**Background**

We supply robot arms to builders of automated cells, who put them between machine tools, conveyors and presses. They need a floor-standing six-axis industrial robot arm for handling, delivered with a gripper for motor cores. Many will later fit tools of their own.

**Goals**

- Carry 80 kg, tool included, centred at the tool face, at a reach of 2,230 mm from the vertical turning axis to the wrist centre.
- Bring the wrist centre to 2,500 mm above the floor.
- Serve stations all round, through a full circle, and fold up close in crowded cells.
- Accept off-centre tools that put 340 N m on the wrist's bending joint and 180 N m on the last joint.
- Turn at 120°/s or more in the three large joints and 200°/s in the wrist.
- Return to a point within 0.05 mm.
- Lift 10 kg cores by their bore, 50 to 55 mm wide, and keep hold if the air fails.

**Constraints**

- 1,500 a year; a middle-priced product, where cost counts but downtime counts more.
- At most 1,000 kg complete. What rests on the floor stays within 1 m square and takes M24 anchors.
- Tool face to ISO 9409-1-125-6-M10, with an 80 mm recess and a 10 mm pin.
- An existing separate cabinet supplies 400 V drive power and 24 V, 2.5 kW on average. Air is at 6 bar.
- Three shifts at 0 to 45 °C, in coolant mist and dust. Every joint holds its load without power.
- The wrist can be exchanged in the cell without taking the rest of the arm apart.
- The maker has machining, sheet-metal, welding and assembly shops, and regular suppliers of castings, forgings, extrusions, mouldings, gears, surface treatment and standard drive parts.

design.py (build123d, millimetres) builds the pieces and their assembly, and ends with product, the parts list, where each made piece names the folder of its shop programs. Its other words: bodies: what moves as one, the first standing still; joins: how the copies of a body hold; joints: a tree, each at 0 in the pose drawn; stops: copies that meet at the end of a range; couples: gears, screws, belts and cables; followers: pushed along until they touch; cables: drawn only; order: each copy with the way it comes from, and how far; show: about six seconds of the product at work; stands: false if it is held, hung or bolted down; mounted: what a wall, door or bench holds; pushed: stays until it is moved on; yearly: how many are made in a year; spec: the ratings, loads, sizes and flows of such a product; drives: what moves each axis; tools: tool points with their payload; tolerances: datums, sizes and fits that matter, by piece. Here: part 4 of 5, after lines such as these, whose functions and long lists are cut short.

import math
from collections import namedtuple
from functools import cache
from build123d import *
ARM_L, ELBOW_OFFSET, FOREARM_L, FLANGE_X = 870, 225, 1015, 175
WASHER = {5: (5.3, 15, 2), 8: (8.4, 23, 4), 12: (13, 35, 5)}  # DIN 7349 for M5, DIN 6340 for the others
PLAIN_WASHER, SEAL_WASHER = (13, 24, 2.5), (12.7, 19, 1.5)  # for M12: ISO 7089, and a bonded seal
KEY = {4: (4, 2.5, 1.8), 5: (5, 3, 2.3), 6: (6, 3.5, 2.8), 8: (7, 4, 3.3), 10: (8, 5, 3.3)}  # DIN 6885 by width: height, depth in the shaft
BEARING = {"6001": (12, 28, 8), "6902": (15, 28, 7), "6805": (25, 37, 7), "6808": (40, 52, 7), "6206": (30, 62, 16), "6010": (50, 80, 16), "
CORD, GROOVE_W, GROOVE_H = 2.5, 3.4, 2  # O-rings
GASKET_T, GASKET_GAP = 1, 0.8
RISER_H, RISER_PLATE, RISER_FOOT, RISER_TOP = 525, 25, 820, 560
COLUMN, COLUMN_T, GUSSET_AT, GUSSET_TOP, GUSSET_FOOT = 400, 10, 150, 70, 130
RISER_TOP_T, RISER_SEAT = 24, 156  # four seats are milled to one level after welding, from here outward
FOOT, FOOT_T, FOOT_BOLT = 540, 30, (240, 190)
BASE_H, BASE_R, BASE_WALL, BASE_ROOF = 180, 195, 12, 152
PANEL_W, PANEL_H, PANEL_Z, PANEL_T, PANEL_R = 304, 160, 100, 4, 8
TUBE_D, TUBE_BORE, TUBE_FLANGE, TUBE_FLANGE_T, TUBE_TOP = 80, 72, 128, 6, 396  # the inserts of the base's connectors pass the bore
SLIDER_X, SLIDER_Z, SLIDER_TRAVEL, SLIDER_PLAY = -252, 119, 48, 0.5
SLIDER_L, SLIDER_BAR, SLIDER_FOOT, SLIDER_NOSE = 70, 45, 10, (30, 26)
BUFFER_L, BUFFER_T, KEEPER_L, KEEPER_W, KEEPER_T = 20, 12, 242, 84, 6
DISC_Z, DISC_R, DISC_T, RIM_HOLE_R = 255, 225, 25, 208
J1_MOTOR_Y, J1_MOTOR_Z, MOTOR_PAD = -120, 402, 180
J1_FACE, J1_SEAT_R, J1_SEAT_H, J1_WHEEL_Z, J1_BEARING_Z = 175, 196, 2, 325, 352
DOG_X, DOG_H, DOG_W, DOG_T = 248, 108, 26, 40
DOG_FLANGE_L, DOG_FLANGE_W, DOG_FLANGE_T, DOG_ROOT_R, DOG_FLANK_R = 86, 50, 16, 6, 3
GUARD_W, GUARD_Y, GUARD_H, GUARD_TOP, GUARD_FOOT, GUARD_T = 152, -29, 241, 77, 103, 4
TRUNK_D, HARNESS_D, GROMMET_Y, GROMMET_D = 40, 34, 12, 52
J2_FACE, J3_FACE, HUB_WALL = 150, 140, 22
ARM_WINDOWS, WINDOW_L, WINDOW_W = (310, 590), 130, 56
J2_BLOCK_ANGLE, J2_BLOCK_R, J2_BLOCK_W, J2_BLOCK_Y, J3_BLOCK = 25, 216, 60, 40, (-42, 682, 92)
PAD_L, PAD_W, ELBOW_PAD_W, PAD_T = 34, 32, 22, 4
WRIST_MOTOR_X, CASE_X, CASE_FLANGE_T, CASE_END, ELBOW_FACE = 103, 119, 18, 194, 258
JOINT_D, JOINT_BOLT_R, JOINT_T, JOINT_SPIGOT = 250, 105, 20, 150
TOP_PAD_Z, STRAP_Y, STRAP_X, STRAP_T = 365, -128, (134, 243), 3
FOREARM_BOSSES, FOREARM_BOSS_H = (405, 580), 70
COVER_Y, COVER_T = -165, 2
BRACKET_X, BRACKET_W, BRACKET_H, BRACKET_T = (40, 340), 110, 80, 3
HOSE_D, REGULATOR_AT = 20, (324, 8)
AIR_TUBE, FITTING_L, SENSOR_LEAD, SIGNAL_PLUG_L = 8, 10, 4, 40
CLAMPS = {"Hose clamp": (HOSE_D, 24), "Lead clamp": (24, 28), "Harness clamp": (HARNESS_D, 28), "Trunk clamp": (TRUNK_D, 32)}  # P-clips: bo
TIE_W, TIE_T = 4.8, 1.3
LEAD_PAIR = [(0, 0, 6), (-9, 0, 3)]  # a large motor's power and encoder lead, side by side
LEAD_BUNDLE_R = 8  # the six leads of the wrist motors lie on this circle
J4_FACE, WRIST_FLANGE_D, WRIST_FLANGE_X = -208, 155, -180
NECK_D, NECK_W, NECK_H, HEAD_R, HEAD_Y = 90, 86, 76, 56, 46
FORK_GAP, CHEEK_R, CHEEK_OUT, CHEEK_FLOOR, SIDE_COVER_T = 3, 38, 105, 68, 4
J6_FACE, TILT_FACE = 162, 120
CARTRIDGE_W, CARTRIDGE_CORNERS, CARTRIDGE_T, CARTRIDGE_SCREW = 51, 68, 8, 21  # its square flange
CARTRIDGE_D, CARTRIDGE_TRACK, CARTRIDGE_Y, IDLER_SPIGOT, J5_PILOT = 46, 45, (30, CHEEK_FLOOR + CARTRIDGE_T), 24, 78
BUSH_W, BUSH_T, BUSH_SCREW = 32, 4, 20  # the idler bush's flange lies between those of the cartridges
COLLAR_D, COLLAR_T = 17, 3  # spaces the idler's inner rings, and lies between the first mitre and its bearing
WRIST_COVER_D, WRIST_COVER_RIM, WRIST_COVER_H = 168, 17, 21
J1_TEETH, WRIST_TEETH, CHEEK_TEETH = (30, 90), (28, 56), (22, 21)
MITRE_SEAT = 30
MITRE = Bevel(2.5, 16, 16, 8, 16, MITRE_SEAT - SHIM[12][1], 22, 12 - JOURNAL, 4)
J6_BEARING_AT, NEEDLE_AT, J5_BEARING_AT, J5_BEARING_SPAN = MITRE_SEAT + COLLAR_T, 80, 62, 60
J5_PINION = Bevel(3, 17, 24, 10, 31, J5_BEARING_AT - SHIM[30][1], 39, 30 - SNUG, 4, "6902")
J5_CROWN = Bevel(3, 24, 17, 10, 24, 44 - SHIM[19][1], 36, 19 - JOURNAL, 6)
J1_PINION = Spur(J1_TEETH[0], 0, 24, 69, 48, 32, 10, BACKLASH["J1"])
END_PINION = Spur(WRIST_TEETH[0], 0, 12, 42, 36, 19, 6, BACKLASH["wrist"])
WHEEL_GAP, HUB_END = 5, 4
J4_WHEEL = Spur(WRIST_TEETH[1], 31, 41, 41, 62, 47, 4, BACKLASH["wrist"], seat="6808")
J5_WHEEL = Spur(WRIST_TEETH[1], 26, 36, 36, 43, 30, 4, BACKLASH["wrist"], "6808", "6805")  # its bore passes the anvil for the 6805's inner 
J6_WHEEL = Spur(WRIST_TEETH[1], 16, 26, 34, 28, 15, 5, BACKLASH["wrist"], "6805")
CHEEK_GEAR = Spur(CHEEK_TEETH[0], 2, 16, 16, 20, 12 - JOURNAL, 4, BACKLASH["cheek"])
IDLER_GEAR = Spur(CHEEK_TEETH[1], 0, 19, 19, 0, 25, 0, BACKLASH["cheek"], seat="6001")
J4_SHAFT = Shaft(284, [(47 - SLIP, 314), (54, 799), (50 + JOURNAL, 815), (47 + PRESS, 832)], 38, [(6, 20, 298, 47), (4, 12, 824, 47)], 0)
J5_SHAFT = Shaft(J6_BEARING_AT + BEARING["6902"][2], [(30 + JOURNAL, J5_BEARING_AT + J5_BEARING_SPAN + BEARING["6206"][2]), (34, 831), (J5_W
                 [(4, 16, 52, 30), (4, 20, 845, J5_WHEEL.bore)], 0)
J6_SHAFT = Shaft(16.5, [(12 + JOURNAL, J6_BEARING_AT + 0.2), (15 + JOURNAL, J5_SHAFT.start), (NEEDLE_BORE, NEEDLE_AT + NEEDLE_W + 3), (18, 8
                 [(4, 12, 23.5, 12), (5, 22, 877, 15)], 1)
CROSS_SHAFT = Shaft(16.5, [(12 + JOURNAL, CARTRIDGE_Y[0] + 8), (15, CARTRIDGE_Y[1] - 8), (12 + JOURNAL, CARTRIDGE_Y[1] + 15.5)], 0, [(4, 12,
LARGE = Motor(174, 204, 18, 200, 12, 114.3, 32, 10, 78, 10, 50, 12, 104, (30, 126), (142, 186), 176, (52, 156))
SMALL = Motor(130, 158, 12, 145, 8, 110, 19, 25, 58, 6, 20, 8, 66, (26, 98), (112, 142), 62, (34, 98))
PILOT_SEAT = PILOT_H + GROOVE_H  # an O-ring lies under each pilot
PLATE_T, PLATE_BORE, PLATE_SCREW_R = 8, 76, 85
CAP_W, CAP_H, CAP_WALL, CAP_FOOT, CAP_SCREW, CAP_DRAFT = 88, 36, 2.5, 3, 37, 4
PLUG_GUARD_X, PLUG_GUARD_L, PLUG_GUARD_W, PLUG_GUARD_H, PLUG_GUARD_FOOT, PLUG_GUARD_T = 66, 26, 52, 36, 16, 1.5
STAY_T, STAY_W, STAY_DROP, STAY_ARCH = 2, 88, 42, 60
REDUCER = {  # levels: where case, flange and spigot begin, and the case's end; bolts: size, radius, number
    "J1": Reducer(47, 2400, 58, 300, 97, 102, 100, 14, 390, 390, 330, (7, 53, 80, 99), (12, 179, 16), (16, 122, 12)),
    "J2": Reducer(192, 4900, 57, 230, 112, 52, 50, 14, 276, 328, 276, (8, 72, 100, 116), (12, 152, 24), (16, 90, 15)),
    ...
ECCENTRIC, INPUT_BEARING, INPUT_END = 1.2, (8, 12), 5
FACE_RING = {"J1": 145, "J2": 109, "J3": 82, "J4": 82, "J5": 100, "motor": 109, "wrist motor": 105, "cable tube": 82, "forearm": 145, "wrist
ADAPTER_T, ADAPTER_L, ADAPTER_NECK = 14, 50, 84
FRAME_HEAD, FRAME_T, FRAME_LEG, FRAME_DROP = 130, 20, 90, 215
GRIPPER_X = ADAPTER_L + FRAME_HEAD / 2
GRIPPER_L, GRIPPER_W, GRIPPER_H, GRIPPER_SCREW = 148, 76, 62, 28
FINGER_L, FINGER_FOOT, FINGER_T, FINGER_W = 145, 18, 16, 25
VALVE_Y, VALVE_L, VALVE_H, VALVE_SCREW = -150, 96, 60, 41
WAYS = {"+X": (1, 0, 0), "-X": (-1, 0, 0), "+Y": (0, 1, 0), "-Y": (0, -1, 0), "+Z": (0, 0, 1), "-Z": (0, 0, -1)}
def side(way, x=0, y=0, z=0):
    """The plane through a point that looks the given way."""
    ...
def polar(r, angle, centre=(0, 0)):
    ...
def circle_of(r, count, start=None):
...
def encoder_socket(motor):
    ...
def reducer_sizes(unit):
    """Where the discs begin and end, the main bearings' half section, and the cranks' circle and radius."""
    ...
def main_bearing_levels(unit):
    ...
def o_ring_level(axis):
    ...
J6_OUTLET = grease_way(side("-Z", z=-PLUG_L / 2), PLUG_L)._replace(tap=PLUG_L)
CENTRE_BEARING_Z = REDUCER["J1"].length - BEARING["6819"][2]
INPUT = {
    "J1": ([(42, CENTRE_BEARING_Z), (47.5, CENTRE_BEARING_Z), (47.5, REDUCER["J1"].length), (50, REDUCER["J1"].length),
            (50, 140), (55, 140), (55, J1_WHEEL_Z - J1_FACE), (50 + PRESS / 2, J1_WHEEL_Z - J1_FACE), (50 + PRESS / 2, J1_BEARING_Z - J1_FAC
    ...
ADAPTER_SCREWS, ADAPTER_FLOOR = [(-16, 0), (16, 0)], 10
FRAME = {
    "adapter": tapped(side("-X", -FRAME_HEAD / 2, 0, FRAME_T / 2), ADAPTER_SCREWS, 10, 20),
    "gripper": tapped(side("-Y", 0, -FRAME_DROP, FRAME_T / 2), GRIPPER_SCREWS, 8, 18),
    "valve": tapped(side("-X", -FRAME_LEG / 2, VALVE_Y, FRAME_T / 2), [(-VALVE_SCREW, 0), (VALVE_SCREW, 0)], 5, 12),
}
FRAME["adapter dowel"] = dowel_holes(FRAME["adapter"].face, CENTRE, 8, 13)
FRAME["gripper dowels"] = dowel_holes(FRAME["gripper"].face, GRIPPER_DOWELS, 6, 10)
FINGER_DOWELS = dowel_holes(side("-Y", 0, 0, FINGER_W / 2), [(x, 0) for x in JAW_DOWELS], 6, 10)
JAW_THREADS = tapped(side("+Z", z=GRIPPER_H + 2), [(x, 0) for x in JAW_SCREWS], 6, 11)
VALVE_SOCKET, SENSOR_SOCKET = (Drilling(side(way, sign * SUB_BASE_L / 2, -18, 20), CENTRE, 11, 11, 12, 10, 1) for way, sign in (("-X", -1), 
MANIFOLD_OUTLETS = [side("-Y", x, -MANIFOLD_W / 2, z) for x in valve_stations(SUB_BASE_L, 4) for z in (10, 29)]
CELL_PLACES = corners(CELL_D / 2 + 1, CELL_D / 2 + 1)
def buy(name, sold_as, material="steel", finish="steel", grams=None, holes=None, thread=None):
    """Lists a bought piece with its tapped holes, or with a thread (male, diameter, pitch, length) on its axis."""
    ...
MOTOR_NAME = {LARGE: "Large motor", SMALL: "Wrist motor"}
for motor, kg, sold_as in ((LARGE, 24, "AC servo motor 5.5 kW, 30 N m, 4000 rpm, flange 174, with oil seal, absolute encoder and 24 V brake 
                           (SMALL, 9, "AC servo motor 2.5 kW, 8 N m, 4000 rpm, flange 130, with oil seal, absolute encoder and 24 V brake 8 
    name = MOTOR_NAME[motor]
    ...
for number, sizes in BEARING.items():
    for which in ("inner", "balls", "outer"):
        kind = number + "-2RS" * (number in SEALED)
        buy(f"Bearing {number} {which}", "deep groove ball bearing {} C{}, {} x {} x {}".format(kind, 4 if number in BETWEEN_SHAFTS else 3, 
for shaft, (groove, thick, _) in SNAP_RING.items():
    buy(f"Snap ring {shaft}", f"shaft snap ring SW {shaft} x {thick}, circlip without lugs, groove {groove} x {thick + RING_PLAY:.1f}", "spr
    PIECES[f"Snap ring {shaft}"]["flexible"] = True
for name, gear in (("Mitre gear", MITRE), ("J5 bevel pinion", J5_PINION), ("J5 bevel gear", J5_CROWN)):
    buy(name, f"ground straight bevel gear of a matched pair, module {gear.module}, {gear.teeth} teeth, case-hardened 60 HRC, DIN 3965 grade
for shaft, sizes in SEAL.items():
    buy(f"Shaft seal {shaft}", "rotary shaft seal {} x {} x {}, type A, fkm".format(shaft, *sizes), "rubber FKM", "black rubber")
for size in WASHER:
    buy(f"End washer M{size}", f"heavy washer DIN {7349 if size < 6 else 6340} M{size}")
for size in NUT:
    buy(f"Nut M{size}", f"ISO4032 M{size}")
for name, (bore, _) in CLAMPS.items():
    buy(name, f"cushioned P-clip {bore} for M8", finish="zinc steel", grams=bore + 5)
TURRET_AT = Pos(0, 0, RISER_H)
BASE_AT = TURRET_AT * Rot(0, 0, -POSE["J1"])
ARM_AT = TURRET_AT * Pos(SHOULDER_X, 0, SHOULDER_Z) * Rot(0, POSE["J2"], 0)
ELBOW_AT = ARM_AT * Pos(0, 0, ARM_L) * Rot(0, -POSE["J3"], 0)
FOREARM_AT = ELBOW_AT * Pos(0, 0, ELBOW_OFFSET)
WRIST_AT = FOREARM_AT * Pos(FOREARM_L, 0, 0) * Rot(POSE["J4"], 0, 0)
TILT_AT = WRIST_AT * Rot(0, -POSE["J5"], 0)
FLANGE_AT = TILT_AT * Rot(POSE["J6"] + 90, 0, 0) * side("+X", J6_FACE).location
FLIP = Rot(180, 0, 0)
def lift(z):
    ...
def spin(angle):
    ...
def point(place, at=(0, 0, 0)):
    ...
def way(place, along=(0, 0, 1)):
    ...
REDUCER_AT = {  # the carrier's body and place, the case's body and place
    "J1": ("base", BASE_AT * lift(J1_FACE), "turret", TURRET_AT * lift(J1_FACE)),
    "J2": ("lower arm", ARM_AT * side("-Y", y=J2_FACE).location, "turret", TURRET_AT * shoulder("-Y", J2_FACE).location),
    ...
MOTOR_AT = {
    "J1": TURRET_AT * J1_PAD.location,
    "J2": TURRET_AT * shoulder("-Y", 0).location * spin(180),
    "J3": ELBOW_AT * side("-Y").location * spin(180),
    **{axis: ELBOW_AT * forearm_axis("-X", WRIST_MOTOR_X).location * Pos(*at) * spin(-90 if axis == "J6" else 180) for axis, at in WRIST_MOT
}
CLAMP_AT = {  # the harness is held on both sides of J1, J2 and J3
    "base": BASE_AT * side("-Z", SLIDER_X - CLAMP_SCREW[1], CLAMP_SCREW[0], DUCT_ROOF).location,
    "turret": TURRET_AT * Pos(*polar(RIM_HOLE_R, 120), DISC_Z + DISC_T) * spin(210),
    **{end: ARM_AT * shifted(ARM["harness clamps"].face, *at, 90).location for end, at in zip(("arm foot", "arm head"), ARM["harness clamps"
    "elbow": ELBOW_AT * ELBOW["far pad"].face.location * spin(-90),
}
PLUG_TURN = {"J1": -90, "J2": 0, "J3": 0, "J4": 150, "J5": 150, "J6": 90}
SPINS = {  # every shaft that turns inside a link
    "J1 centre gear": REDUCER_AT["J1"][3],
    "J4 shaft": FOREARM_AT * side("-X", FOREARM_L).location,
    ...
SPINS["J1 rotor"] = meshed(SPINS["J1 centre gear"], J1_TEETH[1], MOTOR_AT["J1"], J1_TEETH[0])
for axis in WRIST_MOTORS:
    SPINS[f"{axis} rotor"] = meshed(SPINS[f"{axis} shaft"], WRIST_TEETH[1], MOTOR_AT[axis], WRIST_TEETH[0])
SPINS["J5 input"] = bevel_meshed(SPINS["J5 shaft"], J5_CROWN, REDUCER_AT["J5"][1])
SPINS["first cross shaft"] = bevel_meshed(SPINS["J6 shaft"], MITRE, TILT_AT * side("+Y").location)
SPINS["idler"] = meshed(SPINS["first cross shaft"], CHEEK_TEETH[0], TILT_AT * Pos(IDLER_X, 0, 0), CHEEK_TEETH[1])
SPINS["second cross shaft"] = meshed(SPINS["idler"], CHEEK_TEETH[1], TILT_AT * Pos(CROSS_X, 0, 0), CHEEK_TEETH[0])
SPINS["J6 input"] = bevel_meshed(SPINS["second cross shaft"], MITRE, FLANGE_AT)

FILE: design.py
# ================================================================ Assembly
PLACES, BODIES, JOINS = {}, {"base": []}, []


def place(name, body, *places):
    """Adds copies of a piece to a body and gives their names."""
    known = PLACES.setdefault(name, [])
    names = [f"{name}-{len(known) + k + 1}" for k in range(len(places))]
    known.extend(places)
    BODIES.setdefault(body, []).extend(names)
    return names


def join(first, second, how="press"):
    JOINS.append([first, second, how])


class Bench:
    """A run of assembly steps. Pieces come along the z of their place: from above, or from below if the travel is negative."""

    def __init__(self, name):
        self.name, self.steps = name, []

    def bring(self, copies, at, travel):
        self.steps.append({"put": copies, "from": way(at, (0, 0, travel)), "travel": abs(travel)} if self.steps else {"put": copies})

    def put(self, name, body, at, travel=60, pressed=None, along=None):
        copy = place(name, body, at)[0]
        self.bring([copy], along or at, travel)
        if pressed:
            join(copy, pressed)
        return copy

    def take(self, bench, at, travel):
        self.steps.append({"group": bench.name, "steps": bench.steps})
        self.bring([f"@{bench.name}"], at, travel)

    def screws(self, size, length, body, at, points=CENTRE, further=0, locked=False):
        """Long screws keep their preload by their stretch; short ones are locked, except near the plastic caps."""
        name = f"Cap screw M{size}x{length}" + ", thread lock" * (locked or size > 4 and length < 3.2 * size)
        buy(name, f"ISO4762 M{size}x{length}", finish="blackened steel")
        self.bring(place(name, body, *(at * Pos(*p) for p in points)), at, length + 2 + further)

    def fasten(self, holes, length, body, at, grip, locked=False):
        """Screws into tapped holes, through a grip of that thickness."""
        self.screws(holes.thread, length, body, at * holes.face.location * lift(grip), holes.at, locked=locked)

    def key(self, body, at, width, length, middle, d, shaft, **path):
        name = f"Key {width}x{length}"
        buy(name, f"parallel key DIN6885 A {width} x {KEY[width][0]} x {length}, steel C45", "steel C45")
        self.put(name, body, at * key_seat(d, width, middle).location, 12, shaft)
        self.steps[-1].update(path)

    def dowels(self, holes, length, body, at, host, inside=None):
        """Dowels pressed into their host's holes, by half their length unless given."""
        name = f"Dowel {holes.d}x{length}"
        buy(name, f"ISO2338 {holes.d}x{length}")
        for centre in holes.at:
            self.put(name, body, at * holes.face.location * Pos(*centre, -(inside or length / 2)), 2 * length, host)

    def shim(self, gear, body, at):
        """Sets a bevel gear's depth in its mesh."""
        self.put(f"Shim {round(gear.bore)}", body, at * lift(gear.back), -30)

    def end_screw(self, size, length, body, at):
        self.put(f"End washer M{size}", body, at, 30)
        self.screws(size, length, body, at * lift(WASHER[size][2]), locked=True)

    def bearing(self, number, inner_body, outer_body, at, travel, balls_body=None):
        rings = place(f"Bearing {number} inner", inner_body, at) + place(f"Bearing {number} outer", outer_body, at)
        self.bring(rings + place(f"Bearing {number} balls", balls_body or outer_body, at), at, travel)
        return rings

    def seal(self, joint, body, at, travel=20):
        name = f"O-ring {FACE_RING[joint]}"
        buy(name, f"O-ring {FACE_RING[joint]} x {CORD}, NBR", "rubber NBR", "black rubber")
        self.put(name, body, at, travel)

    def clamp(self, body, at, name="Harness clamp"):
        self.put(name, body, at, 30)
        self.screws(8, 16, body, at * lift(4))

    def plug(self, body, at, hole):
        self.put("Screw plug", body, at * hole.face.location, 12)

    def nipple(self, body, at, hole):
        self.put("Grease nipple", body, at * hole.face.location, 20)

    def bulkhead(self, body, at, sheet):
        self.put("Bulkhead fitting", body, at, 30)
        self.put("Bulkhead nut", body, at * lift(-sheet) * FLIP, 20)


def reducer_bench(axis, input_body=None, input_at=None):
    """A reducer as it is delivered, with its O-rings."""
    unit, (carrier_body, carrier, case_body, case), name = REDUCER[axis], REDUCER_AT[axis], f"{axis} reducer"
    low, high, _, crank_circle, _ = reducer_sizes(unit)
    bench = Bench(name)
    bench.bring([
        *place(f"{name} case", case_body, case),
        *place(f"{name} bearing", case_body, *(case * lift(level) for level in main_bearing_levels(unit)[1])),
        *place(f"{name} seal", case_body, case),
        *place(f"{name} carrier", carrier_body, carrier),
        *place(f"{name} disc", carrier_body, carrier * Pos(ECCENTRIC, 0, low), carrier * Pos(-ECCENTRIC, 0, (low + high) / 2)),
        *place(f"{name} crank", carrier_body, *(carrier * Pos(*at) for at in circle_of(crank_circle, 3, 0))),
        *(place(f"{name} input", input_body, input_at) if input_body else []),
        *(place(f"{name} centre bearing", carrier_body, carrier * lift(CENTRE_BEARING_Z)) if axis == "J1" else []),
    ], case, 0)
    bench.put(f"{axis} O-ring", case_body, case * lift(o_ring_level(axis)), -50 if axis == "J5" else 50)
    if axis in FACE_RING:
        bench.seal(axis, carrier_body, carrier, -30)
    return bench


def bolt_case(bench, axis, length):
    unit, (_, _, body, at) = REDUCER[axis], REDUCER_AT[axis]
    bench.screws(unit.case_bolts[0], length, body, at * lift(unit.levels[1]) * FLIP, case_bolts(axis))


def bolt_carrier(bench, axis, length, grip):
    unit, (body, at, _, _) = REDUCER[axis], REDUCER_AT[axis]
    bench.screws(unit.carrier_bolts[0], length, body, at * (lift(grip) if axis == "J5" else FLIP * lift(grip)), carrier_bolts(axis))


def motor_of(axis):
    return SMALL if axis in WRIST_MOTORS else LARGE


def plug_place(axis):
    return MOTOR_AT[axis] * motor_socket(motor_of(axis)).location * spin(PLUG_TURN[axis])


DRIVEN_BY, PINION = {}, {}


def fit_motor(main, axis, body, gear):
    motor, at, shaft_body = motor_of(axis), MOTOR_AT[axis], f"{axis} rotor"
    name, shaft, bench = MOTOR_NAME[motor], SPINS[shaft_body], Bench(f"{axis} motor")
    end = -motor.shoulder - (J1_PINION if motor is LARGE else END_PINION).length
    cages = {"J5": ["J5 rotor with J4"] * 2, "J6": ["J6 rotor with J4", "J6 rotor with J5"]}.get(axis, [body] * 2)
    DRIVEN_BY[axis] = place(f"{name} stator", body, at) + place(f"{name} rotor", shaft_body, shaft)
    bench.bring([*DRIVEN_BY[axis], *(place(f"{name} bearing", cage, at * lift(level))[0] for cage, level in zip(cages, motor_bearings(motor)[3])),
                 *(place(f"{name} {part}", body, at)[0] for part in ("seal", "brake", "encoder", "encoder board"))], at, 0)
    bench.key(shaft_body, shaft, motor.key, motor.key_l, motor_key(motor).origin.Z, motor.shaft, DRIVEN_BY[axis][1])
    PINION[axis] = bench.put(gear, shaft_body, shaft * (lift(-motor.shoulder) * FLIP if axis == "J6" else lift(end)), -80, along=shaft)
    if gear.endswith("reducer input"):
        bench.put("Seal washer M12", shaft_body, shaft * lift(end - INPUT_END) * FLIP, 30)
        bench.screws(motor.end_screw, 25, shaft_body, shaft * lift(end - INPUT_END - SEAL_WASHER[2]) * FLIP)
    else:
        bench.end_screw(motor.end_screw, 25, shaft_body, shaft * lift(end) * FLIP)
    top = at * lift(cap_level(motor))
    if motor is LARGE:
        bench.put("Motor end plate", body, at * lift(motor.length))
        bench.fasten(stator_threads(motor), 8, body, at, PLATE_T - END_PLATE["screws"].seat[1])
    bench.put("Encoder cap", body, top)
    bench.screws(4, 8, body, top * lift(CAP_FOOT), CAP_SCREWS)
    main.seal("motor" if motor is LARGE else "wrist motor", body, at * lift(-PILOT_SEAT))
    main.take(bench, at, 110)
    main.screws(motor.screw, {"J1": 35, "J2": 35, "J3": 40}.get(axis, 25), body, at * lift(motor.flange), motor_bolts(motor), motor.length + CAP_H)
    main.put(f"{name} plug", body, plug_place(axis), 12, DRIVEN_BY[axis][0])
    if motor is LARGE:
        main.put("Guard stay", body, top, 50)
        main.fasten(STAY_THREADS, 12, body, at, STAY_T)
        main.put("Plug guard", body, top * Pos(PLUG_GUARD_X, 0, STAY_T) * spin(90), 40)
        main.screws(4, 10, body, top * lift(STAY_T + PLUG_GUARD_T), PLUG_GUARD_SCREWS)
    main.put("Encoder plug", body, at * encoder_socket(motor).location, 65 if motor is LARGE else 25, DRIVEN_BY[axis][0].replace("stator", "encoder"))


# ---- Riser: MAG fillet welds
line, floor = Bench("robot"), BASE_AT * lift(-RISER_H)
line.put("Riser foot", "base", floor)
walls = [line.put("Riser wall", "base", floor * spin(90 * k) * side("-Y", -COLUMN / 2, COLUMN_T - COLUMN / 2, RISER_PLATE).location, COLUMN_H, along=floor) for k in range(4)]
gussets = [line.put("Riser gusset", "base", floor * spin(90 * k - 90) * side("-Y", COLUMN / 2, y + COLUMN_T / 2, RISER_PLATE).location, COLUMN_H, along=floor)
           for k in range(4) for y in (-GUSSET_AT, GUSSET_AT)]
line.put("Riser top", "base", BASE_AT * lift(-RISER_TOP_T))
line.dowels(RISER_DOWELS, 24, "base", BASE_AT * lift(-RISER_TOP_T), "Riser top-1")
for k, plate in enumerate(walls + gussets):
    for other in ("Riser foot-1", "Riser top-1", walls[k - 1] if k < 4 else walls[(k - 4) // 2]):
        join(plate, other, "weld")

# ---- J1: built upside down on the turret, since its screws point up
swivel, centre_gear = Bench("swivel"), SPINS["J1 centre gear"]
swivel.put("Turret", "turret", TURRET_AT)
swivel.put("Shaft seal 80", "turret", TURRET_AT * lift(J1_BEARING_Z + 26) * FLIP, 140, "Turret-1")
unit_bench = reducer_bench("J1", "J1 centre gear", centre_gear)
unit_bench.key("J1 centre gear", centre_gear, *INPUT["J1"][1], "J1 reducer input-1")
unit_bench.put("J1 wheel", "J1 centre gear", TURRET_AT * lift(J1_WHEEL_Z), 60, "J1 reducer input-1")
inner, _ = unit_bench.bearing("6819", "J1 centre gear", "turret", TURRET_AT * lift(J1_BEARING_Z), 30)
join(inner, "J1 reducer input-1")
swivel.take(unit_bench, TURRET_AT, -130)
bolt_case(swivel, "J1", 45)
swivel.put("Stop dog", "turret", TURRET_AT * side("-Y", DOG_X, DOG_FLANGE_W / 2, DISC_Z).location, -60, along=TURRET_AT)
swivel.fasten(TURRET["dog screws"], 35, "turret", TURRET_AT, DOG_FLANGE_T)
foot, EARTH_STUD = Bench("base"), BASE_AT * DUCT_TOP.location * Pos(*BASE["earth"].at[0], -BASE_WALL) * FLIP
foot.put("Base", "base", BASE_AT)
foot.screws(6, 20, "base", BASE_AT * DUCT_TOP.location, BASE["earth"].at, 80)
SLIDER_AT = BASE_AT * KEEPER_FACE.location * lift(-SLIDER_FOOT - SLIDER_PLAY)
foot.put("Stop slider", "J1 stop", SLIDER_AT, 30)
for turn in (0, 180):
    join(foot.put("Stop buffer", "base", SLIDER_AT * spin(turn) * Pos(SLIDER_L / 2 + SLIDER_TRAVEL, 0), 30), "Base-1", "glue")
foot.put("Stop keeper", "base", BASE_AT * KEEPER_FACE.location)
for length, centres in ((40, [CLAMP_SCREW]), (25, BASE["keeper screws"].at)):
    foot.screws(8, length, "base", BASE_AT * KEEPER_FACE.location * lift(KEEPER_T), centres)
for name, seat in (("Trunk clamp", CLAMP_AT["base"]), ("Nut M8", CLAMP_AT["base"] * lift(4)), ("Nut M6", EARTH_STUD)):  # through the panel's opening
    foot.put(name, "base", seat)
    foot.steps[-1]["path"] = [[20 * v for v in way(seat)], [230 * v for v in way(BASE_AT, (-1, 0.15, 0))]]
swivel.take(foot, BASE_AT, -80)
bolt_carrier(swivel, "J1", 45, J1_FACE - BASE_ROOF)
duct = Bench("cable duct")
join(duct.put("Cable tube", "base", BASE_AT * lift(BASE_ROOF)), duct.put("Tube flange", "base", BASE_AT * lift(BASE_ROOF) * FLIP, 20), "weld")
duct.seal("cable tube", "base", BASE_AT * lift(BASE_ROOF), TUBE_L + 10)
swivel.take(duct, BASE_AT, -420)
swivel.fasten(BASE["tube screws"], 16, "base", BASE_AT, TUBE_FLANGE_T)
line.take(swivel, BASE_AT, 100)
for centre in FOOT_BOLTS:
    line.screws(20, 50, "base", BASE_AT * lift(FOOT_T - BASE["foot bolts"].seat[1]), [centre])
line.nipple("turret", TURRET_AT, TURRET["grease"])
for outlet in ("J1 outlet", "J2 outlet"):
    line.plug("turret", TURRET_AT, TURRET[outlet])
line.clamp("turret", CLAMP_AT["turret"])
line.fasten(TURRET["rear pad"], 12, "turret", TURRET_AT, 0)  # these keep the spare threads clean
guard = Bench("harness guard")
guard.put("Harness guard", "turret", TURRET_AT * Pos(0, GUARD_Y, J1_MOTOR_Z) * spin(90))
guard.put("Grommet", "turret", TURRET_AT * Pos(0, GROMMET_Y, J1_MOTOR_Z), -12)
line.take(guard, TURRET_AT, 60)
line.fasten(TURRET["guard screws"], 12, "turret", TURRET_AT, GUARD_T)
fit_motor(line, "J1", "turret", "J1 pinion")

# ---- J2
line.put("Shaft seal 50", "turret", TURRET_AT * shoulder("+Y", 6).location, -160, "Turret-1")
line.take(reducer_bench("J2"), REDUCER_AT["J2"][3], -60)
bolt_case(line, "J2", 45)
arm = Bench("lower arm")
arm.put("Lower arm", "lower arm", ARM_AT)
for name, block, width, depth in (("Stop pad", J2_BLOCK, J2_BLOCK_W, 6 + PAD_W / 2), ("Elbow stop pad", J3_BLOCK_FACE, J3_BLOCK[2], 3 + ELBOW_PAD_W / 2)):
    for turn in (0, 180):
        flank = ARM_AT * block.location * spin(turn) * Pos(width / 2, 0) * Rot(0, -1, 0) * side("+X", z=-depth).location
        join(arm.put(name, "lower arm", flank, 10), "Lower arm-1", "glue")
line.take(arm, REDUCER_AT["J2"][3], -120)
bolt_carrier(line, "J2", 45, HUB_WALL)
line.nipple("lower arm", ARM_AT, ARM["J2 grease"])
for end in ("arm foot", "arm head"):
    line.clamp("lower arm", CLAMP_AT[end])
fit_motor(line, "J2", "turret", "J2 reducer input")

# ---- J3
elbow = Bench("elbow")
elbow.put("Elbow housing", "elbow", ELBOW_AT)
elbow.put("Shaft seal 50", "elbow", ELBOW_AT * side("+Y", y=6).location, -40, "Elbow housing-1")
elbow.take(reducer_bench("J3"), REDUCER_AT["J3"][3], -80)
bolt_case(elbow, "J3", 45)
join(elbow.put("Lug pad", "elbow", ELBOW_AT * LUG_FACE.location, 10), "Elbow housing-1", "glue")
for inlet in ("J4 grease", "J5 grease"):
    elbow.nipple("elbow", ELBOW_AT, ELBOW[inlet])
elbow.plug("elbow", ELBOW_AT, ELBOW["J3 outlet"])
line.take(elbow, REDUCER_AT["J3"][3], 90)
bolt_carrier(line, "J3", 45, HUB_WALL)
line.nipple("lower arm", ARM_AT, ARM["J3 grease"])
fit_motor(line, "J3", "elbow", "J3 reducer input")

# ---- The wrist's wheels. Each outer ring is pressed into its bare wheel. Each hub is then pressed into its inner ring, which stands on a tube anvil
# that reaches through the bores ahead of it; its snap ring comes the same way. No press acts through balls
WHEEL_AT = {"J4": J4_SHAFT.steps[2][1]}
for axis, gear, carrier, before in (("J5", J5_WHEEL, "J4", J4_WHEEL), ("J6", J6_WHEEL, "J5", J5_WHEEL)):
    WHEEL_AT[axis] = WHEEL_AT[carrier] + before.length + WHEEL_GAP - gear.start
wheels, middle_wheel = Bench("wheels"), Bench("middle wheel")
for bench, axis, gear, carried in ((wheels, "J4", J4_WHEEL, "J5"), (middle_wheel, "J5", J5_WHEEL, "J6")):
    body, at = f"{axis} shaft", SPINS[f"{axis} shaft"] * lift(WHEEL_AT[axis])
    wheel = bench.put(f"{axis} wheel", body, at)
    join(bench.bearing(gear.seat, f"{carried} shaft", body, at * lift(gear.length - BEARING[gear.seat][2]), 20)[1], wheel)
    bench.put(f"{axis} wheel plate", body, at * lift(gear.length), 20)
    bench.fasten(WHEEL_THREADS, 10, body, at * lift(gear.length), gear.end - gear.start - wheel_holes(gear).seat[1], locked=True)
for axis, gear in (("J5", J5_WHEEL), ("J6", J6_WHEEL)):
    body, at, wheel = f"{axis} shaft", SPINS[f"{axis} shaft"] * lift(WHEEL_AT[axis]), f"{axis} wheel-1"
    if gear.seat:
        wheels.take(middle_wheel, at, 40)
    else:
        wheels.put(f"{axis} wheel", body, at, 40)
    join(wheel, f"Bearing {gear.journal} inner-1")
    join(wheels.put(f"Snap ring {BEARING[gear.journal][0]}", body, at * lift(spur_groove(gear)[2]) * FLIP), wheel, "snap")

# ---- Outer tube, forearm and J4
outer_tube, at = Bench("outer tube"), SPINS["J4 shaft"]
outer_tube.put("J4 shaft", "J4 shaft", at)
inner, _ = outer_tube.bearing("6010", "J4 shaft", "elbow", at * lift(J4_SHAFT.steps[1][1]), 50)
join(inner, "J4 shaft-1")
for key in J4_SHAFT.keys:
    outer_tube.key("J4 shaft", at, *key, "J4 shaft-1")
outer_tube.put("Bearing retainer", "elbow", at * lift(WHEEL_AT["J4"]), 40)
outer_tube.take(wheels, at, 40)  # the ram bears on a split plate in the gap behind the J4 wheel
join("J4 wheel-1", "J4 shaft-1")
line.take(outer_tube, at, 640)
line.screws(6, 50, "elbow", ELBOW_AT * ELBOW["retainer screws"].face.location * lift(-ELBOW["retainer screws"].seat[1]), RETAINER_SCREWS, 40)
line.seal("forearm", "elbow", ELBOW_AT * ELBOW["forearm seat"].face.location * lift(-ELBOW["forearm seat"].depth), 500)
line.put("Forearm", "elbow", FOREARM_AT, -500, along=at)
at = ELBOW_AT * ELBOW["forearm bolts"].face.location * lift(JOINT_T)
line.bring(place("Washer M12", "elbow", *(at * Pos(*centre) for centre in ELBOW["forearm bolts"].at)), at, 30)
line.fasten(ELBOW["forearm bolts"], 45, "elbow", ELBOW_AT, JOINT_T + PLAIN_WASHER[2])
line.plug("elbow", FOREARM_AT, FOREARM["grease"])
line.take(reducer_bench("J4", "J4 shaft", REDUCER_AT["J4"][3]), REDUCER_AT["J4"][3], -80)
bolt_case(line, "J4", 40)


# ---- Wrist: built on the bench with its two long shafts, whose free ends take the force of each press
def fit_mitre(bench, body, shaft):
    at = SPINS[body]
    bench.shim(MITRE, body, at)
    bench.key(body, at, *CROSS_SHAFT.keys[0], shaft)
    PINION[body] = bench.put("Mitre gear", body, at, -30, shaft)
    bench.end_screw(5, 12, body, at * lift(MITRE.front) * FLIP)


pinion, at = Bench("bevel pinion"), SPINS["J5 shaft"]
pinion.put("J5 bevel pinion", "J5 shaft", at)
inner, outer = pinion.bearing("6902", "J6 shaft", "J5 shaft", at * lift(J6_BEARING_AT), 40, "J6 shaft with J5")
join(inner, "J6 shaft-1")
join(outer, "J5 bevel pinion-1")
shafts = Bench("wrist shafts")
shafts.put("J5 shaft", "J5 shaft", at)
shafts.bring(place("Needle bearing cup", "J5 shaft", at * lift(NEEDLE_AT)) + place("Needle bearing needles", "J6 shaft with J5", at * lift(NEEDLE_AT)), at, -60)
join("Needle bearing cup-1", "J5 shaft-1")
join(shafts.bearing("6206", "J5 shaft", "wrist", at * lift(J5_BEARING_AT + J5_BEARING_SPAN), -110)[0], "J5 shaft-1")
shafts.put("Bearing sleeve", "J5 shaft", at * lift(J5_BEARING_AT + BEARING["6206"][2]), -90)
join(shafts.bearing("6206", "J5 shaft", "wrist", at * lift(J5_BEARING_AT), -50)[0], "J5 shaft-1")
shafts.shim(J5_PINION, "J5 shaft", at)
for key in J5_SHAFT.keys:
    shafts.key("J5 shaft", at, *key, "J5 shaft-1")
shafts.take(pinion, at, -40)
join("J5 bevel pinion-1", "J5 shaft-1")
shafts.put("J6 shaft", "J6 shaft", SPINS["J6 shaft"], 880)
shafts.put("Bearing collar", "J6 shaft", SPINS["J6 shaft"] * lift(MITRE_SEAT), -30)  # the end screw clamps mitre, shim, collar and inner ring against the shaft's shoulder
shafts.key("J6 shaft", SPINS["J6 shaft"], *J6_SHAFT.keys[1], "J6 shaft-1")
fit_mitre(shafts, "J6 shaft", "J6 shaft-1")
wrist = Bench("wrist")
wrist.put("Wrist body", "wrist", WRIST_AT)
wrist.take(shafts, at, 220)
wrist.put("Neck spacer", "wrist", at * lift(J5_SHAFT.steps[0][1]), 830)
wrist.put("Shim 50", "wrist", at * lift(J5_SHAFT.steps[0][1] + SPACER_L), 700)
wrist.put("Shaft seal 45", "wrist", WRIST_AT * side("-Y", y=HEAD_Y - 0.5).location, -20, "Wrist body-1")
housing, IDLER_AT = Bench("tilting housing"), SPINS["idler"] * lift(CHEEK_FLOOR)
housing.put("Tilting housing", "tilt", TILT_AT)
housing.put("Idler bush", "tilt", TILT_AT * TILT["idler seat"].face.location, 60, "Tilting housing-1")
housing.fasten(TILT["idler screws"], 12, "tilt", TILT_AT, BUSH_T)
for inlet in ("J6 grease", "cheek grease"):
    housing.nipple("tilt", TILT_AT, TILT[inlet])
housing.plug("tilt", TILT_AT, TILT["cheek outlet"])
wrist.take(housing, FLANGE_AT, 160)
wrist.dowels(WRIST["J5 dowel"], 16, "wrist", WRIST_AT, "Wrist body-1")
at = SPINS["J5 input"]
unit_bench = reducer_bench("J5", "J5 input", at * lift(HEAD_Y))
unit_bench.shim(J5_CROWN, "J5 input", at)
unit_bench.key("J5 input", at * lift(HEAD_Y), *INPUT["J5"][1], "J5 reducer input-1")
unit_bench.put("J5 bevel gear", "J5 input", at, -30, "J5 reducer input-1")
unit_bench.end_screw(8, 16, "J5 input", at * lift(J5_CROWN.front) * FLIP)
wrist.take(unit_bench, at, 80)
bolt_carrier(wrist, "J5", 50, REDUCER["J5"].length - 6)
at = REDUCER_AT["J5"][3] * lift(REDUCER["J5"].levels[2])
wrist.seal("wrist cover", "tilt", at * lift(WRIST_COVER_STEP - GROOVE_H))
wrist.put("Wrist cover", "tilt", at, 30)
wrist.screws(8, 40, "tilt", at * lift(WRIST_COVER_RIM - WRIST_COVER["bolts"].seat[1]), case_bolts("J5"))
wrist.plug("tilt", at, WRIST_COVER["grease"])
for which in ("first", "second"):
    body, holes = f"{which} cross shaft", TILT[f"{which} cartridge screws"]
    cartridge, at = Bench(f"{which} cartridge"), SPINS[body]
    sleeve = cartridge.put("Bearing cartridge", "tilt", TILT_AT * holes.face.location * lift(-CHEEK_FLOOR))
    rings = [cartridge.bearing("6001", body, "tilt", at * lift(CARTRIDGE_Y[1] - BEARING["6001"][2]), 20)]
    shaft = cartridge.put("Cross shaft", body, at, -60)
    rings.append(cartridge.bearing("6001", body, "tilt", at * lift(CARTRIDGE_Y[0]), -30))
    for inner, _ in rings:
        join(inner, shaft)
    fit_mitre(cartridge, body, shaft)
    cartridge.key(body, at, *CROSS_SHAFT.keys[1], shaft)
    cartridge.put("Cheek gear", body, at * lift(CARTRIDGE_Y[1]), 30, shaft)
    cartridge.end_screw(5, 12, body, at * lift(CARTRIDGE_Y[1] + CHEEK_GEAR.length))
    wrist.take(cartridge, at, 105)
    join(sleeve, "Tilting housing-1")
    wrist.fasten(holes, 16, "tilt", TILT_AT, CARTRIDGE_T, locked=True)
idler = Bench("idler")
idler.put("Idler gear", "idler", IDLER_AT * lift(BUSH_H))
at = IDLER_AT * lift(BUSH_H + BEARING["6001"][2])
join(idler.bearing("6001", "tilt", "idler", IDLER_AT * lift(BUSH_H), -20)[1], "Idler gear-1")
idler.put("Bearing collar", "tilt", at, 20)
join(idler.bearing("6001", "tilt", "idler", at * lift(COLLAR_T), 20)[1], "Idler gear-1")
wrist.take(idler, IDLER_AT, 40)
wrist.end_screw(5, 12, "tilt", IDLER_AT * lift(BUSH_H + IDLER_GEAR.length))
at = TILT_AT * TILT["cover screws"].face.location
wrist.put("Side gasket", "tilt", at, 20)
wrist.put("Side cover", "tilt", at * lift(GASKET_GAP), 20)
wrist.fasten(TILT["cover screws"], 12, "tilt", TILT_AT, SIDE_COVER_T + GASKET_GAP)
unit_bench = reducer_bench("J6", "J6 input", SPINS["J6 input"] * lift(J6_FACE - CROSS_X) * FLIP)
fit_mitre(unit_bench, "J6 input", "J6 reducer input-1")
wrist.take(unit_bench, FLANGE_AT, 50)
bolt_case(wrist, "J6", 35)
wrist.plug("flange", REDUCER_AT["J6"][1], J6_OUTLET)
flange_bench = Bench("tool flange")  # both dowels are pressed into the bare flange
tool_flange = flange_bench.put("Tool flange", "flange", FLANGE_AT)
flange_bench.dowels(TOOL["pin"], 20, "flange", FLANGE_AT, tool_flange)
flange_bench.dowels(TOOL["dowel"]._replace(face=side("-Z")), 16, "flange", FLANGE_AT, tool_flange)
wrist.take(flange_bench, FLANGE_AT, 20)
bolt_carrier(wrist, "J6", 16, TOOL_T - TOOL["screws"].seat[1])
line.take(wrist, SPINS["J5 shaft"], -720)
at = WRIST_AT * side("+X", WRIST_FLANGE_X).location
for x, y in carrier_bolts("J4"):  # each comes in beside the neck
    line.screws(8, 45, "wrist", at, [(x, y)])
    line.steps[-1]["path"] = [[47 * v for v in way(at)], [120 * v for v in way(at, (x, y, 0))]]

# ---- The wrist's motors, from behind
at = ELBOW_AT * forearm_axis("-X", CASE_X).location

line.put("Motor plate", "elbow", at, 300, along=ELBOW_AT)  # bedded on a film of anaerobic flange sealant, which isn't drawn
line.dowels(ELBOW["plate dowels"], 20, "elbow", ELBOW_AT, "Elbow housing-1", 9)
line.fasten(ELBOW["plate screws"], 16, "elbow", ELBOW_AT, MOTOR_PLATE_T - MOTOR_PLATE["screws"].seat[1])
for axis, gear in (("J4", "End pinion"), ("J5", "Mid pinion"), ("J6", "End pinion")):
    fit_motor(line, axis, "elbow", gear)

# ---- Panel, covers and dress
panel, PANEL_AT = Bench("panel"), BASE_AT * PANEL_FACE.location
at = PANEL_AT * lift(PANEL_T)
panel.put("Connector panel", "base", PANEL_AT)
for centre in PANEL_CONNECTORS:
    panel.put("Base connector", "base", at * Pos(*centre), 30)
panel.fasten(PANEL["connector screws"], 8, "base", PANEL_AT, 4)
for centre in AIR_INLETS:
    panel.bulkhead("base", at * Pos(*centre), PANEL_T)
panel.fasten(PANEL["earth"], 12, "base", PANEL_AT, 0)
panel.put("Nut M6", "base", PANEL_AT * Pos(*EARTH_AT) * FLIP, 12)
panel.put("Battery case", "base", at * Pos(*BATTERY_AT), 80)
panel.bring(place("D cell", "base", *(at * Pos(*BATTERY_AT) * Pos(x, y, 4 - CELL_L) for x, y in CELL_PLACES)), at, 70)
panel.put("Battery lid", "base", at * Pos(*BATTERY_AT, 4), 20)
panel.fasten(PANEL["battery screws"], 16, "base", PANEL_AT, 12)
line.take(panel, at, 90)
line.fasten(BASE["panel screws"], 12, "base", BASE_AT, PANEL_T)

line.clamp("elbow", CLAMP_AT["elbow"])
line.put("Harness strap", "elbow", ELBOW_AT * ELBOW["strap screws"].face.location * Pos(sum(STRAP_X) / 2, 0), 20)
line.fasten(ELBOW["strap screws"], 12, "elbow", ELBOW_AT, STRAP_T)
cover, COVER_AT = Bench("elbow cover"), ELBOW_AT * side("-Y", y=COVER_Y).location
cover.put("Elbow cover", "elbow", COVER_AT)
cover.put("Port plate", "elbow", COVER_AT * Pos(*PORT_PLATE) * spin(PORT_ANGLE), 10)
for centre in COVER_PORTS:
    cover.bulkhead("elbow", COVER_AT * Pos(*centre, COVER_T), 2 * COVER_T)
cover.screws(5, 12, "elbow", COVER_AT, TIE_MOUNTS)
for centre in TIE_MOUNTS:
    at = COVER_AT * Pos(*centre, -COVER_T) * FLIP
    cover.put("Tie mount", "elbow", at, 12)
    cover.put("Nut M5", "elbow", at * lift(3), 10)
join(cover.put("Dust cap", "elbow", COVER_AT * cover_flanges()[1][0].location * Pos(*SPARE_SOCKET, COVER_T), 10), "Elbow cover-1", "snap")
cover.put("Blanking plug", "elbow", COVER_AT * Pos(*COVER_PORTS[1], 18 + COVER_T), 20, "Bulkhead fitting-4")
SOCKET_AT = COVER_AT * SOCKET_FACE.location
cover.put("Tool socket", "elbow", SOCKET_AT, 30)
cover.screws(4, 12, "elbow", SOCKET_AT * lift(4), corners(SOCKET_SCREW, SOCKET_SCREW), locked=True)
for centre in corners(SOCKET_SCREW, SOCKET_SCREW):
    cover.put("Nut M4", "elbow", SOCKET_AT * Pos(*centre, -COVER_T) * FLIP, 10)
for (name, centre), turn in zip(COVER_CLAMPS.items(), (0, 90)):
    CLAMP_AT[name] = COVER_AT * Pos(*centre, -COVER_T) * FLIP * spin(turn)
    cover.screws(8, 16, "elbow", COVER_AT, [centre])
    cover.put(name, "elbow", CLAMP_AT[name], COVER_DEPTH)
    cover.put("Nut M8", "elbow", CLAMP_AT[name] * lift(4), COVER_DEPTH)
line.take(cover, COVER_AT, 60)
for holes in ("cover front", "cover chin"):
    line.fasten(ELBOW[holes], 12, "elbow", ELBOW_AT, COVER_T)

valves, BRACKET_AT = Bench("valves"), ELBOW_AT * Pos(BRACKET_MID, 0, TOP_PAD_Z) * spin(90)
valves.put("Valve bracket", "elbow", BRACKET_AT)
MANIFOLD_PLACE = BRACKET_AT * Pos(*MANIFOLD_AT, BRACKET_T) * spin(-90)
manifold = valves.put("Valve manifold", "elbow", MANIFOLD_PLACE, 90)
for port in MANIFOLD_OUTLETS[:-2]:  # the last valve works the gripper, the other three are spare
    valves.put("Blanking plug", "elbow", MANIFOLD_PLACE * port.location * lift(FITTING_L), 20, manifold)
for socket in (VALVE_SOCKET, SENSOR_SOCKET):
    valves.put("Signal plug", "elbow", MANIFOLD_PLACE * socket.face.location, 20)
valves.screws(5, 16, "elbow", BRACKET_AT * lift(BRACKET_T + 7), MANIFOLD_SCREWS)
for centre in MANIFOLD_SCREWS:
    valves.put("Nut M5", "elbow", BRACKET_AT * Pos(*centre) * FLIP, 10)
line.take(valves, BRACKET_AT, 60)
line.fasten(ELBOW["bracket screws"], 16, "elbow", ELBOW_AT, BRACKET_T)
line.put("Air regulator", "elbow", ELBOW_AT * Pos(*REGULATOR_AT, TOP_PAD_Z), -50, along=SPINS["J4 shaft"])
line.screws(8, 16, "elbow", ELBOW_AT * Pos(*REGULATOR_AT, TOP_PAD_Z + BRACKET_T))
for x in FOREARM_BOSSES:
    line.put("Hose clamp", "elbow", FOREARM_AT * Pos(x, 0, FOREARM_BOSS_H), 30)
line.fasten(FOREARM["clamp screws"], 16, "elbow", FOREARM_AT, 4)

# ---- Gripper
gripper, TOOL_AT = Bench("gripper"), FLANGE_AT * lift(TOOL_T)
FRAME_AT = TOOL_AT * Plane((0, -FRAME_T / 2, GRIPPER_X), x_dir=(0, 0, 1), z_dir=(0, 1, 0)).location
GRIPPER_AT = FRAME_AT * FRAME["gripper"].face.location * spin(90)
JAWS = {"first jaw": GRIPPER_AT, "second jaw": GRIPPER_AT * spin(180)}
gripper.put("Gripper frame", "flange", FRAME_AT)
gripper.dowels(FRAME["adapter dowel"], 20, "flange", FRAME_AT, "Gripper frame-1", 11)
gripper.dowels(FRAME["gripper dowels"], 16, "flange", FRAME_AT, "Gripper frame-1")
gripper.put("Gripper adapter", "flange", TOOL_AT, -30)
gripper.fasten(FRAME["adapter"], 25, "flange", FRAME_AT, ADAPTER_FLOOR)
gripper.bring(place("Gripper body", "flange", GRIPPER_AT) + [place("Gripper jaw", jaw, at)[0] for jaw, at in JAWS.items()], GRIPPER_AT, 30)
gripper.fasten(FRAME["gripper"], 45, "flange", FRAME_AT, GRIPPER_H - 32)
for jaw, at in JAWS.items():
    finger, finger_at = Bench(f"{jaw} finger"), at * side("-Y", 0, FINGER_W / 2, GRIPPER_H + 2).location
    finger.dowels(FINGER_DOWELS, 16, jaw, finger_at, finger.put("Finger", jaw, finger_at))
    gripper.take(finger, at, 30)
    gripper.fasten(JAW_THREADS, 25, jaw, at, FINGER_FOOT)
gripper.put("Gripper valve", "flange", FRAME_AT * FRAME["valve"].face.location, 30)
gripper.fasten(FRAME["valve"], 16, "flange", FRAME_AT, 7)
line.take(gripper, TOOL_AT, 40)
line.fasten(TOOL["tool bolts"], 25, "flange", FLANGE_AT, ADAPTER_T)


# ---- Cable ties
def tie_at(*p, head):
    """A tie's place, from a point of its lead, the lead's heading, and the side that its head lies on."""
    heading = Vector(p[3:])
    return Plane(p[:3], x_dir=heading.cross(Vector(WAYS[head])).cross(heading), z_dir=heading).location


BUNDLE_Y = COVER_Y + COVER_T + CLAMPS["Lead clamp"][0] / 2 + 3
TIES = {
    "J1": [tie_at(*p, head="+X") for p in ((108, -50, 512, -0.1, 0.3, 1), (100, -30, 562, -0.3, 0.5, 1))],
    "J2": [tie_at(*p, head="+X") for p in ((109, -216, 392, 0, 0, 1), (110, -200, 434, 0, 0.8, 1), (112, -162, 474, 0, 1, 0.9))],
    "J3": [tie_at(*p, head="+Y") for p in ((-95, -171, -127, 1, 0.1, -0.4), (-40, -165, -137, 1, 0.1, 0), (14, -156, -130, 1, 0.2, 0.25), (62, -145, -112, 1, 0.2, 0.5))],
    "wrist": [tie_at(*p, head="+Z") for p in ((50, BUNDLE_Y, 100, 1, 0, -0.2), (80, BUNDLE_Y, 89, 1, 0, -0.55))],
}
for lead, ties in TIES.items():
    body, at = ("turret", TURRET_AT) if lead in ("J1", "J2") else ("elbow", ELBOW_AT)
    line.steps.append({"put": place("Long cable tie" if lead == "wrist" else "Cable tie", body, *(at * tie for tie in ties)), "in_place": "tied"})

# ---- Zero marks; J6 is read against the tool flange's pin, 45 degrees on
for host, body, at, faces in (("Base", "base", BASE_AT, [BASE_MARK]), ("Turret", "turret", TURRET_AT, TURRET_MARKS), ("Lower arm", "lower arm", ARM_AT, ARM_MARKS),
                              ("Elbow housing", "elbow", ELBOW_AT, [ELBOW_MARK]), ("Forearm", "elbow", FOREARM_AT, [FOREARM_MARK]),
                              ("Wrist body", "wrist", WRIST_AT, [*WRIST_PADS, NECK_MARK]), ("Tilting housing", "tilt", TILT_AT, TILT_MARKS)):
    for face in faces:
        join(line.put("Zero mark", body, at * face.location, 5), f"{host}-1", "glue")

# ================================================================ Joints
# J2 is rated by its motor, 30 N m x 192 x 0.8, against 4000 N m with 80 kg at full stretch; the other axes by their reducers.
AXES = {  # the body that it sits on, the body that it moves, its place; rated and peak torque, speed
    "J1": ("base", "turret", TURRET_AT * lift(DISC_Z), REDUCER["J1"].rated, 6000, 170),
    "J2": ("turret", "lower arm", TURRET_AT * shoulder("+Y", 0).location, 4600, 8500, 125),
    "J3": ("lower arm", "elbow", ELBOW_AT * side("-Y").location, REDUCER["J3"].rated, 4000, 160),
    "J4": ("elbow", "wrist", WRIST_AT * side("+X", J4_FACE).location, REDUCER["J4"].rated, 1200, 230),
    "J5": ("wrist", "tilt", WRIST_AT * side("-Y").location, REDUCER["J5"].rated, 1000, 230),
    "J6": ("tilt", "flange", FLANGE_AT, REDUCER["J6"].rated, 610, 350),
}
# The wrist is coupled: the J5 and J6 motors also turn when an axis before theirs does. A shaft's turn is the sum of these shares;
# each shaft has one hinge, but here each share has its own, with one of the shaft's bearings or their balls as the body between
SPINS_ON = {
    "J1 centre gear": "turret", "J1 rotor": "turret", "J2 rotor": "turret", "J3 rotor": "elbow", "J4 rotor": "elbow", "J4 shaft": "elbow",
    "J5 rotor with J4": "elbow", "J5 rotor": "J5 rotor with J4", "J5 shaft": "wrist", "J5 input": "tilt",
    "J6 rotor with J4": "elbow", "J6 rotor with J5": "J6 rotor with J4", "J6 rotor": "J6 rotor with J5", "J6 shaft with J5": "wrist", "J6 shaft": "J6 shaft with J5",
    "first cross shaft": "tilt", "idler": "tilt", "second cross shaft": "tilt", "J6 input": "tilt",
}
SPINS.update({share: SPINS[share.split(" with ")[0]] for share in SPINS_ON})


def through_reducer(shaft, axis, sign, mate="carrier"):
    return {"follows": shaft, "drive": axis, "ratio": sign * REDUCER[axis].ratio, "between": [f"{axis} reducer input-1", f"{axis} reducer {mate}-1"], "unit": True}


def geared(shaft, gear, teeth, drive, mate, mate_teeth):
    return {"follows": shaft, "drive": drive, "ratio": -mate_teeth / teeth, "between": [gear, mate]}


COUPLES = [
    through_reducer("J1 centre gear", "J1", -1, "crank"),
    geared("J1 rotor", PINION["J1"], J1_TEETH[0], "J1 centre gear", "J1 wheel-1", J1_TEETH[1]),
    through_reducer("J2 rotor", "J2", -1),
    through_reducer("J3 rotor", "J3", -1),
    through_reducer("J4 shaft", "J4", -1),
    {**through_reducer("J5 input", "J5", -1), "ratio": -REDUCER["J5"].ratio - 1},  # against the turning case
    geared("J5 shaft", "J5 bevel pinion-1", J5_PINION.teeth, "J5", "J5 bevel gear-1", -REDUCER["J5"].ratio * J5_CROWN.teeth),
    through_reducer("J6 input", "J6", 1),
    geared("second cross shaft", PINION["second cross shaft"], MITRE.teeth, "J6 input", PINION["J6 input"], MITRE.teeth),
    geared("idler", "Idler gear-1", CHEEK_TEETH[1], "second cross shaft", "Cheek gear-2", CHEEK_TEETH[0]),
    geared("first cross shaft", "Cheek gear-1", CHEEK_TEETH[0], "idler", "Idler gear-1", CHEEK_TEETH[1]),
    geared("J6 shaft", PINION["J6 shaft"], MITRE.teeth, "first cross shaft", PINION["first cross shaft"], MITRE.teeth),
    *(geared(f"{axis} rotor", PINION[axis], WRIST_TEETH[0], f"{axis} shaft", f"{axis} wheel-1", WRIST_TEETH[1]) for axis in WRIST_MOTORS),
    *(geared(f"{axis} rotor with J4", PINION[axis], WRIST_TEETH[0], "J4", f"{axis} wheel-1", -WRIST_TEETH[1]) for axis in ("J5", "J6")),
    geared("J6 shaft with J5", PINION["J6 shaft"], MITRE.teeth, "J5", PINION["first cross shaft"], -MITRE.teeth),
    geared("J6 rotor with J5", PINION["J6"], WRIST_TEETH[0], "J6 shaft with J5", "J6 wheel-1", WRIST_TEETH[1]),
]


# ================================================================ Cables
def run(body, at, *points):
    """Points of a cable's way on one body, each with its heading."""
    return [[body, point(at, p[:3]), way(at, p[3:])] for p in points]


def cable(d, through, finish="black rubber"):
    return {"d": d, "finish": finish, "through": through}


def motor_leads(axis, body, at, power, encoder):
    size = plug_size(motor_of(axis))
    return [cable(12 if motor_of(axis) is LARGE else 8, run(body, plug_place(axis), (1.5 * size, 0, 1.5 * size, 1, 0, 0)) + run(body, at, *power)),
            cable(6, run(body, MOTOR_AT[axis] * encoder_socket(motor_of(axis)).location, (0, 0, 58, 0, 0, 1)) + run(body, at, *encoder))]


def clamped(body, where, sign, clamp="Harness clamp"):
    d, reach = CLAMPS[clamp]
    return run(body, CLAMP_AT[where], *((sign * x, -reach, d / 2 + 3, sign, 0, 0) for x in (-12, 12)))


def tied(lead, at=LEAD_PAIR[0]):
    """The points of a lead, which runs straight through each of its ties."""
    return [(*point(tie, (*at[:2], z)), *way(tie)) for tie in TIES[lead] for z in (-TIE_W / 2, TIE_W / 2)]


def into_elbow(k):
    """The last points of a wrist motor's lead; the six lie side by side in their ties and in the cover's clamp."""
    (x, z), (up, near) = COVER_CLAMPS["Lead clamp"], polar(LEAD_BUNDLE_R, 60 * k - 120)
    return [*tied("wrist", (up, near)), (x, BUNDLE_Y - near, z + CLAMPS["Lead clamp"][1] + up, 1, 0, 0), (*TRUNK_END, 1, 0.6, 0)]


def at_port(body, at, face, sign, reach=FITTING_L):
    """The point where a line leaves (1) or enters (-1) a fitting or plug."""
    return run(body, at * face.location, (0, 0, reach, 0, 0, sign))


TRUNK_START, TURRET_BRANCH, TRUNK_END = (-245, 0, DUCT_ROOF - TRUNK_D / 2 - 3), (0, GROMMET_Y, 520), (185, -102, 70)
VALVE_AT = FRAME_AT * FRAME["valve"].face.location
# The hose's two mouths, with z along its way, and the places of the two tubes and the sensor lead in it
HOSE_START, HOSE_END = ELBOW_AT * side("+X", 275, -72, 386).location, VALVE_AT * lift(VALVE_H + 65) * spin(90) * FLIP
HOSE_TUBES, HOSE_LEAD = [(0, -AIR_TUBE / 2), (0, AIR_TUBE / 2)], (AIR_TUBE - SENSOR_LEAD / 2, 0)
INTO_TRUNK, INTO_TURRET, INTO_ELBOW = (*TRUNK_START, 1, 0, 0), (*TURRET_BRANCH, 0, 0, -1), (*TRUNK_END, 1, 0, 1)
PANEL_LEADS = [  # diameter, place on the panel, depth behind it: power, encoders and tool, air, earth, battery
    *((d, (PANEL_CONNECTORS[1][0] + x, y), 12) for d, x in ((12, -7), (8, 8)) for y in (-18, 0, 18)),
    *((6, (PANEL_CONNECTORS[0][0] + x, y), 12) for x in (-7, 7) for y in (-20, -8, 4)), (8, (PANEL_CONNECTORS[0][0], 18), 12),
    *((8, at, 14) for at in AIR_INLETS), (5, EARTH_AT, 8), (4, BATTERY_AT, BATTERY_L - 8),
]
CABLES = [
    cable(TRUNK_D, [
        *run("base", BASE_AT, INTO_TRUNK), *clamped("base", "base", 1, "Trunk clamp"), *run("base", BASE_AT, (-118, 0, TRUNK_START[2], 1, 0, 0), (8, 0, TRUNK_START[2] + 126, 0, 0, 1)),
        *run("turret", TURRET_AT, (0, GROMMET_Y, 395, 0, 0, 1), (*TURRET_BRANCH, 0, 0, 1)),
    ], "#85878a plastic"),
    cable(HARNESS_D, [
        *run("turret", TURRET_AT, (*TURRET_BRANCH, 0, 0, 1), (-104, 16, 620, -1, 0, 0), (-214, 24, 510, 0, 0.1, -1), (-216, 96, 350, 0.2, 1, -0.9)),
        *clamped("turret", "turret", -1), *run("turret", TURRET_AT, (130, 305, 310, 1, 0.2, 0.1), (340, 320, 410, 0.2, 0, 1)),
        *clamped("lower arm", "arm foot", -1), *run("lower arm", ARM_AT, (0, 237, ARM_WINDOWS[0], 0, -0.55, 1), (0, 188, 450, 0, 0, 1), (0, 237, ARM_WINDOWS[1], 0, 0.55, 1)),
        *clamped("lower arm", "arm head", -1),  # a free loop takes J3's turn; from the next clamp on, the harness lies still in the elbow's neck
        *run("lower arm", ARM_AT, (-11, 276, 856, 0.35, -0.1, 1)), *run("elbow", ELBOW_AT, (31, 242, 88, 1, -0.6, 0.8), (138, 191, 112, 1, -0.5, 0.2)), *clamped("elbow", "elbow", 1),
        *run("elbow", ELBOW_AT, (210, 25, 338, 0, -1, 0), (210, STRAP_Y + HARNESS_D / 2, ELBOW_OFFSET, 0, 0, -1), (*TRUNK_END, -0.3, 0, -1)),
    ], "#85878a plastic"),
    *(cable(d, run("base", PANEL_AT, (*at, -depth, 0, 0, -1)) + run("base", BASE_AT, INTO_TRUNK)) for d, at, depth in PANEL_LEADS),
    cable(5, run("base", PANEL_AT, (*EARTH_AT, -8, 0, 0, -1)) + run("base", EARTH_STUD, (0, 0, 8, 0, 0, -1))),
    *motor_leads("J1", "turret", TURRET_AT, [(133, -87, 478, -0.55, 0.8, 0), *tied("J1"), (55, 6, 603, -1, 0.3, 0), INTO_TURRET],
                 [(175, -150, 590, 0.2, -0.3, -1), (150, -125, 462, -0.7, 0.8, -0.4), *tied("J1", LEAD_PAIR[1]), (55, -4, 596, -1, 0.3, 0), INTO_TURRET]),
    *motor_leads("J2", "turret", TURRET_AT, [(141, -196, 352, -0.85, -0.53, 0), *tied("J2"), (118, -45, 562, 0, 1, 0.9), (70, 20, 616, -1, 0.3, 0), INTO_TURRET],
                 [(175, -228, 400, -0.3, 0, -1), (132, -214, 352, -1, 0, 0), *tied("J2", LEAD_PAIR[1]), (108, -55, 562, 0, 1, 1), (70, 10, 624, -1, 0.3, 0), INTO_TURRET]),
    *motor_leads("J3", "elbow", ELBOW_AT, [*tied("J3"), (125, -147, -54, 0, 0, 1), (128, -120, 15, 0.6, 0.3, 1), INTO_ELBOW],
                 [(-165, -215, -50, 0, 0.2, -1), *tied("J3", LEAD_PAIR[1]), (126, -155, -54, 0.1, 0, 1), (120, -132, 15, 0.6, 0.4, 1), INTO_ELBOW]),
    *motor_leads("J4", "elbow", ELBOW_AT, [(-10, -150, 170, 0, 0, -1), *into_elbow(0)], [(-65, -170, 250, 0.2, 0, -1), (-20, -160, 125, 1, 0, -0.8), *into_elbow(3)]),
    *motor_leads("J5", "elbow", ELBOW_AT, into_elbow(5), [(-45, -168, 125, 1, 0, -0.8), *into_elbow(2)]),
    *motor_leads("J6", "elbow", ELBOW_AT, [(-25, 50, 360, -0.3, -1, 0.5), (-25, -90, 368, 0, -1, -0.2), (-22, -135, 280, 0, 0, -1), (-15, -135, 160, 0.3, 0, -1), *into_elbow(4)],
                 [(-60, 50, 355, 0.2, -1, 0.6), (-40, -90, 366, 0, -1, -0.2), (-36, -132, 280, 0, 0, -1), (-28, -130, 155, 0.3, 0, -1), *into_elbow(1)]),
    cable(8, run("elbow", COVER_AT, (*COVER_PORTS[0], COVER_T - 18, 0, 0, -1)) + run("elbow", ELBOW_AT, (*TRUNK_END, 0.2, 0, 1))),
    cable(8, run("elbow", COVER_AT, (*COVER_PORTS[1], COVER_T - 18, 0, 0, -1)) + run("elbow", ELBOW_AT, (*TRUNK_END, 0.3, 0, 1))),
    cable(8, run("elbow", SOCKET_AT, (0, 0, -14, 0, 0, -1)) + run("elbow", ELBOW_AT, (*TRUNK_END, 0, 0, 1))),
    cable(8, run("elbow", COVER_AT, (*COVER_PORTS[0], COVER_T + 18, 0, 0, 1)) + run("elbow", ELBOW_AT, (176, -218, 80, 0, 0, 1), (225, -180, 245, 0.8, 0.5, 0.6), (312, -85, 296, 0.5, 1, 0.8),
                                                                             (REGULATOR_AT[0], REGULATOR_AT[1] - 30, TOP_PAD_Z - 21, 0, 1, 0))),
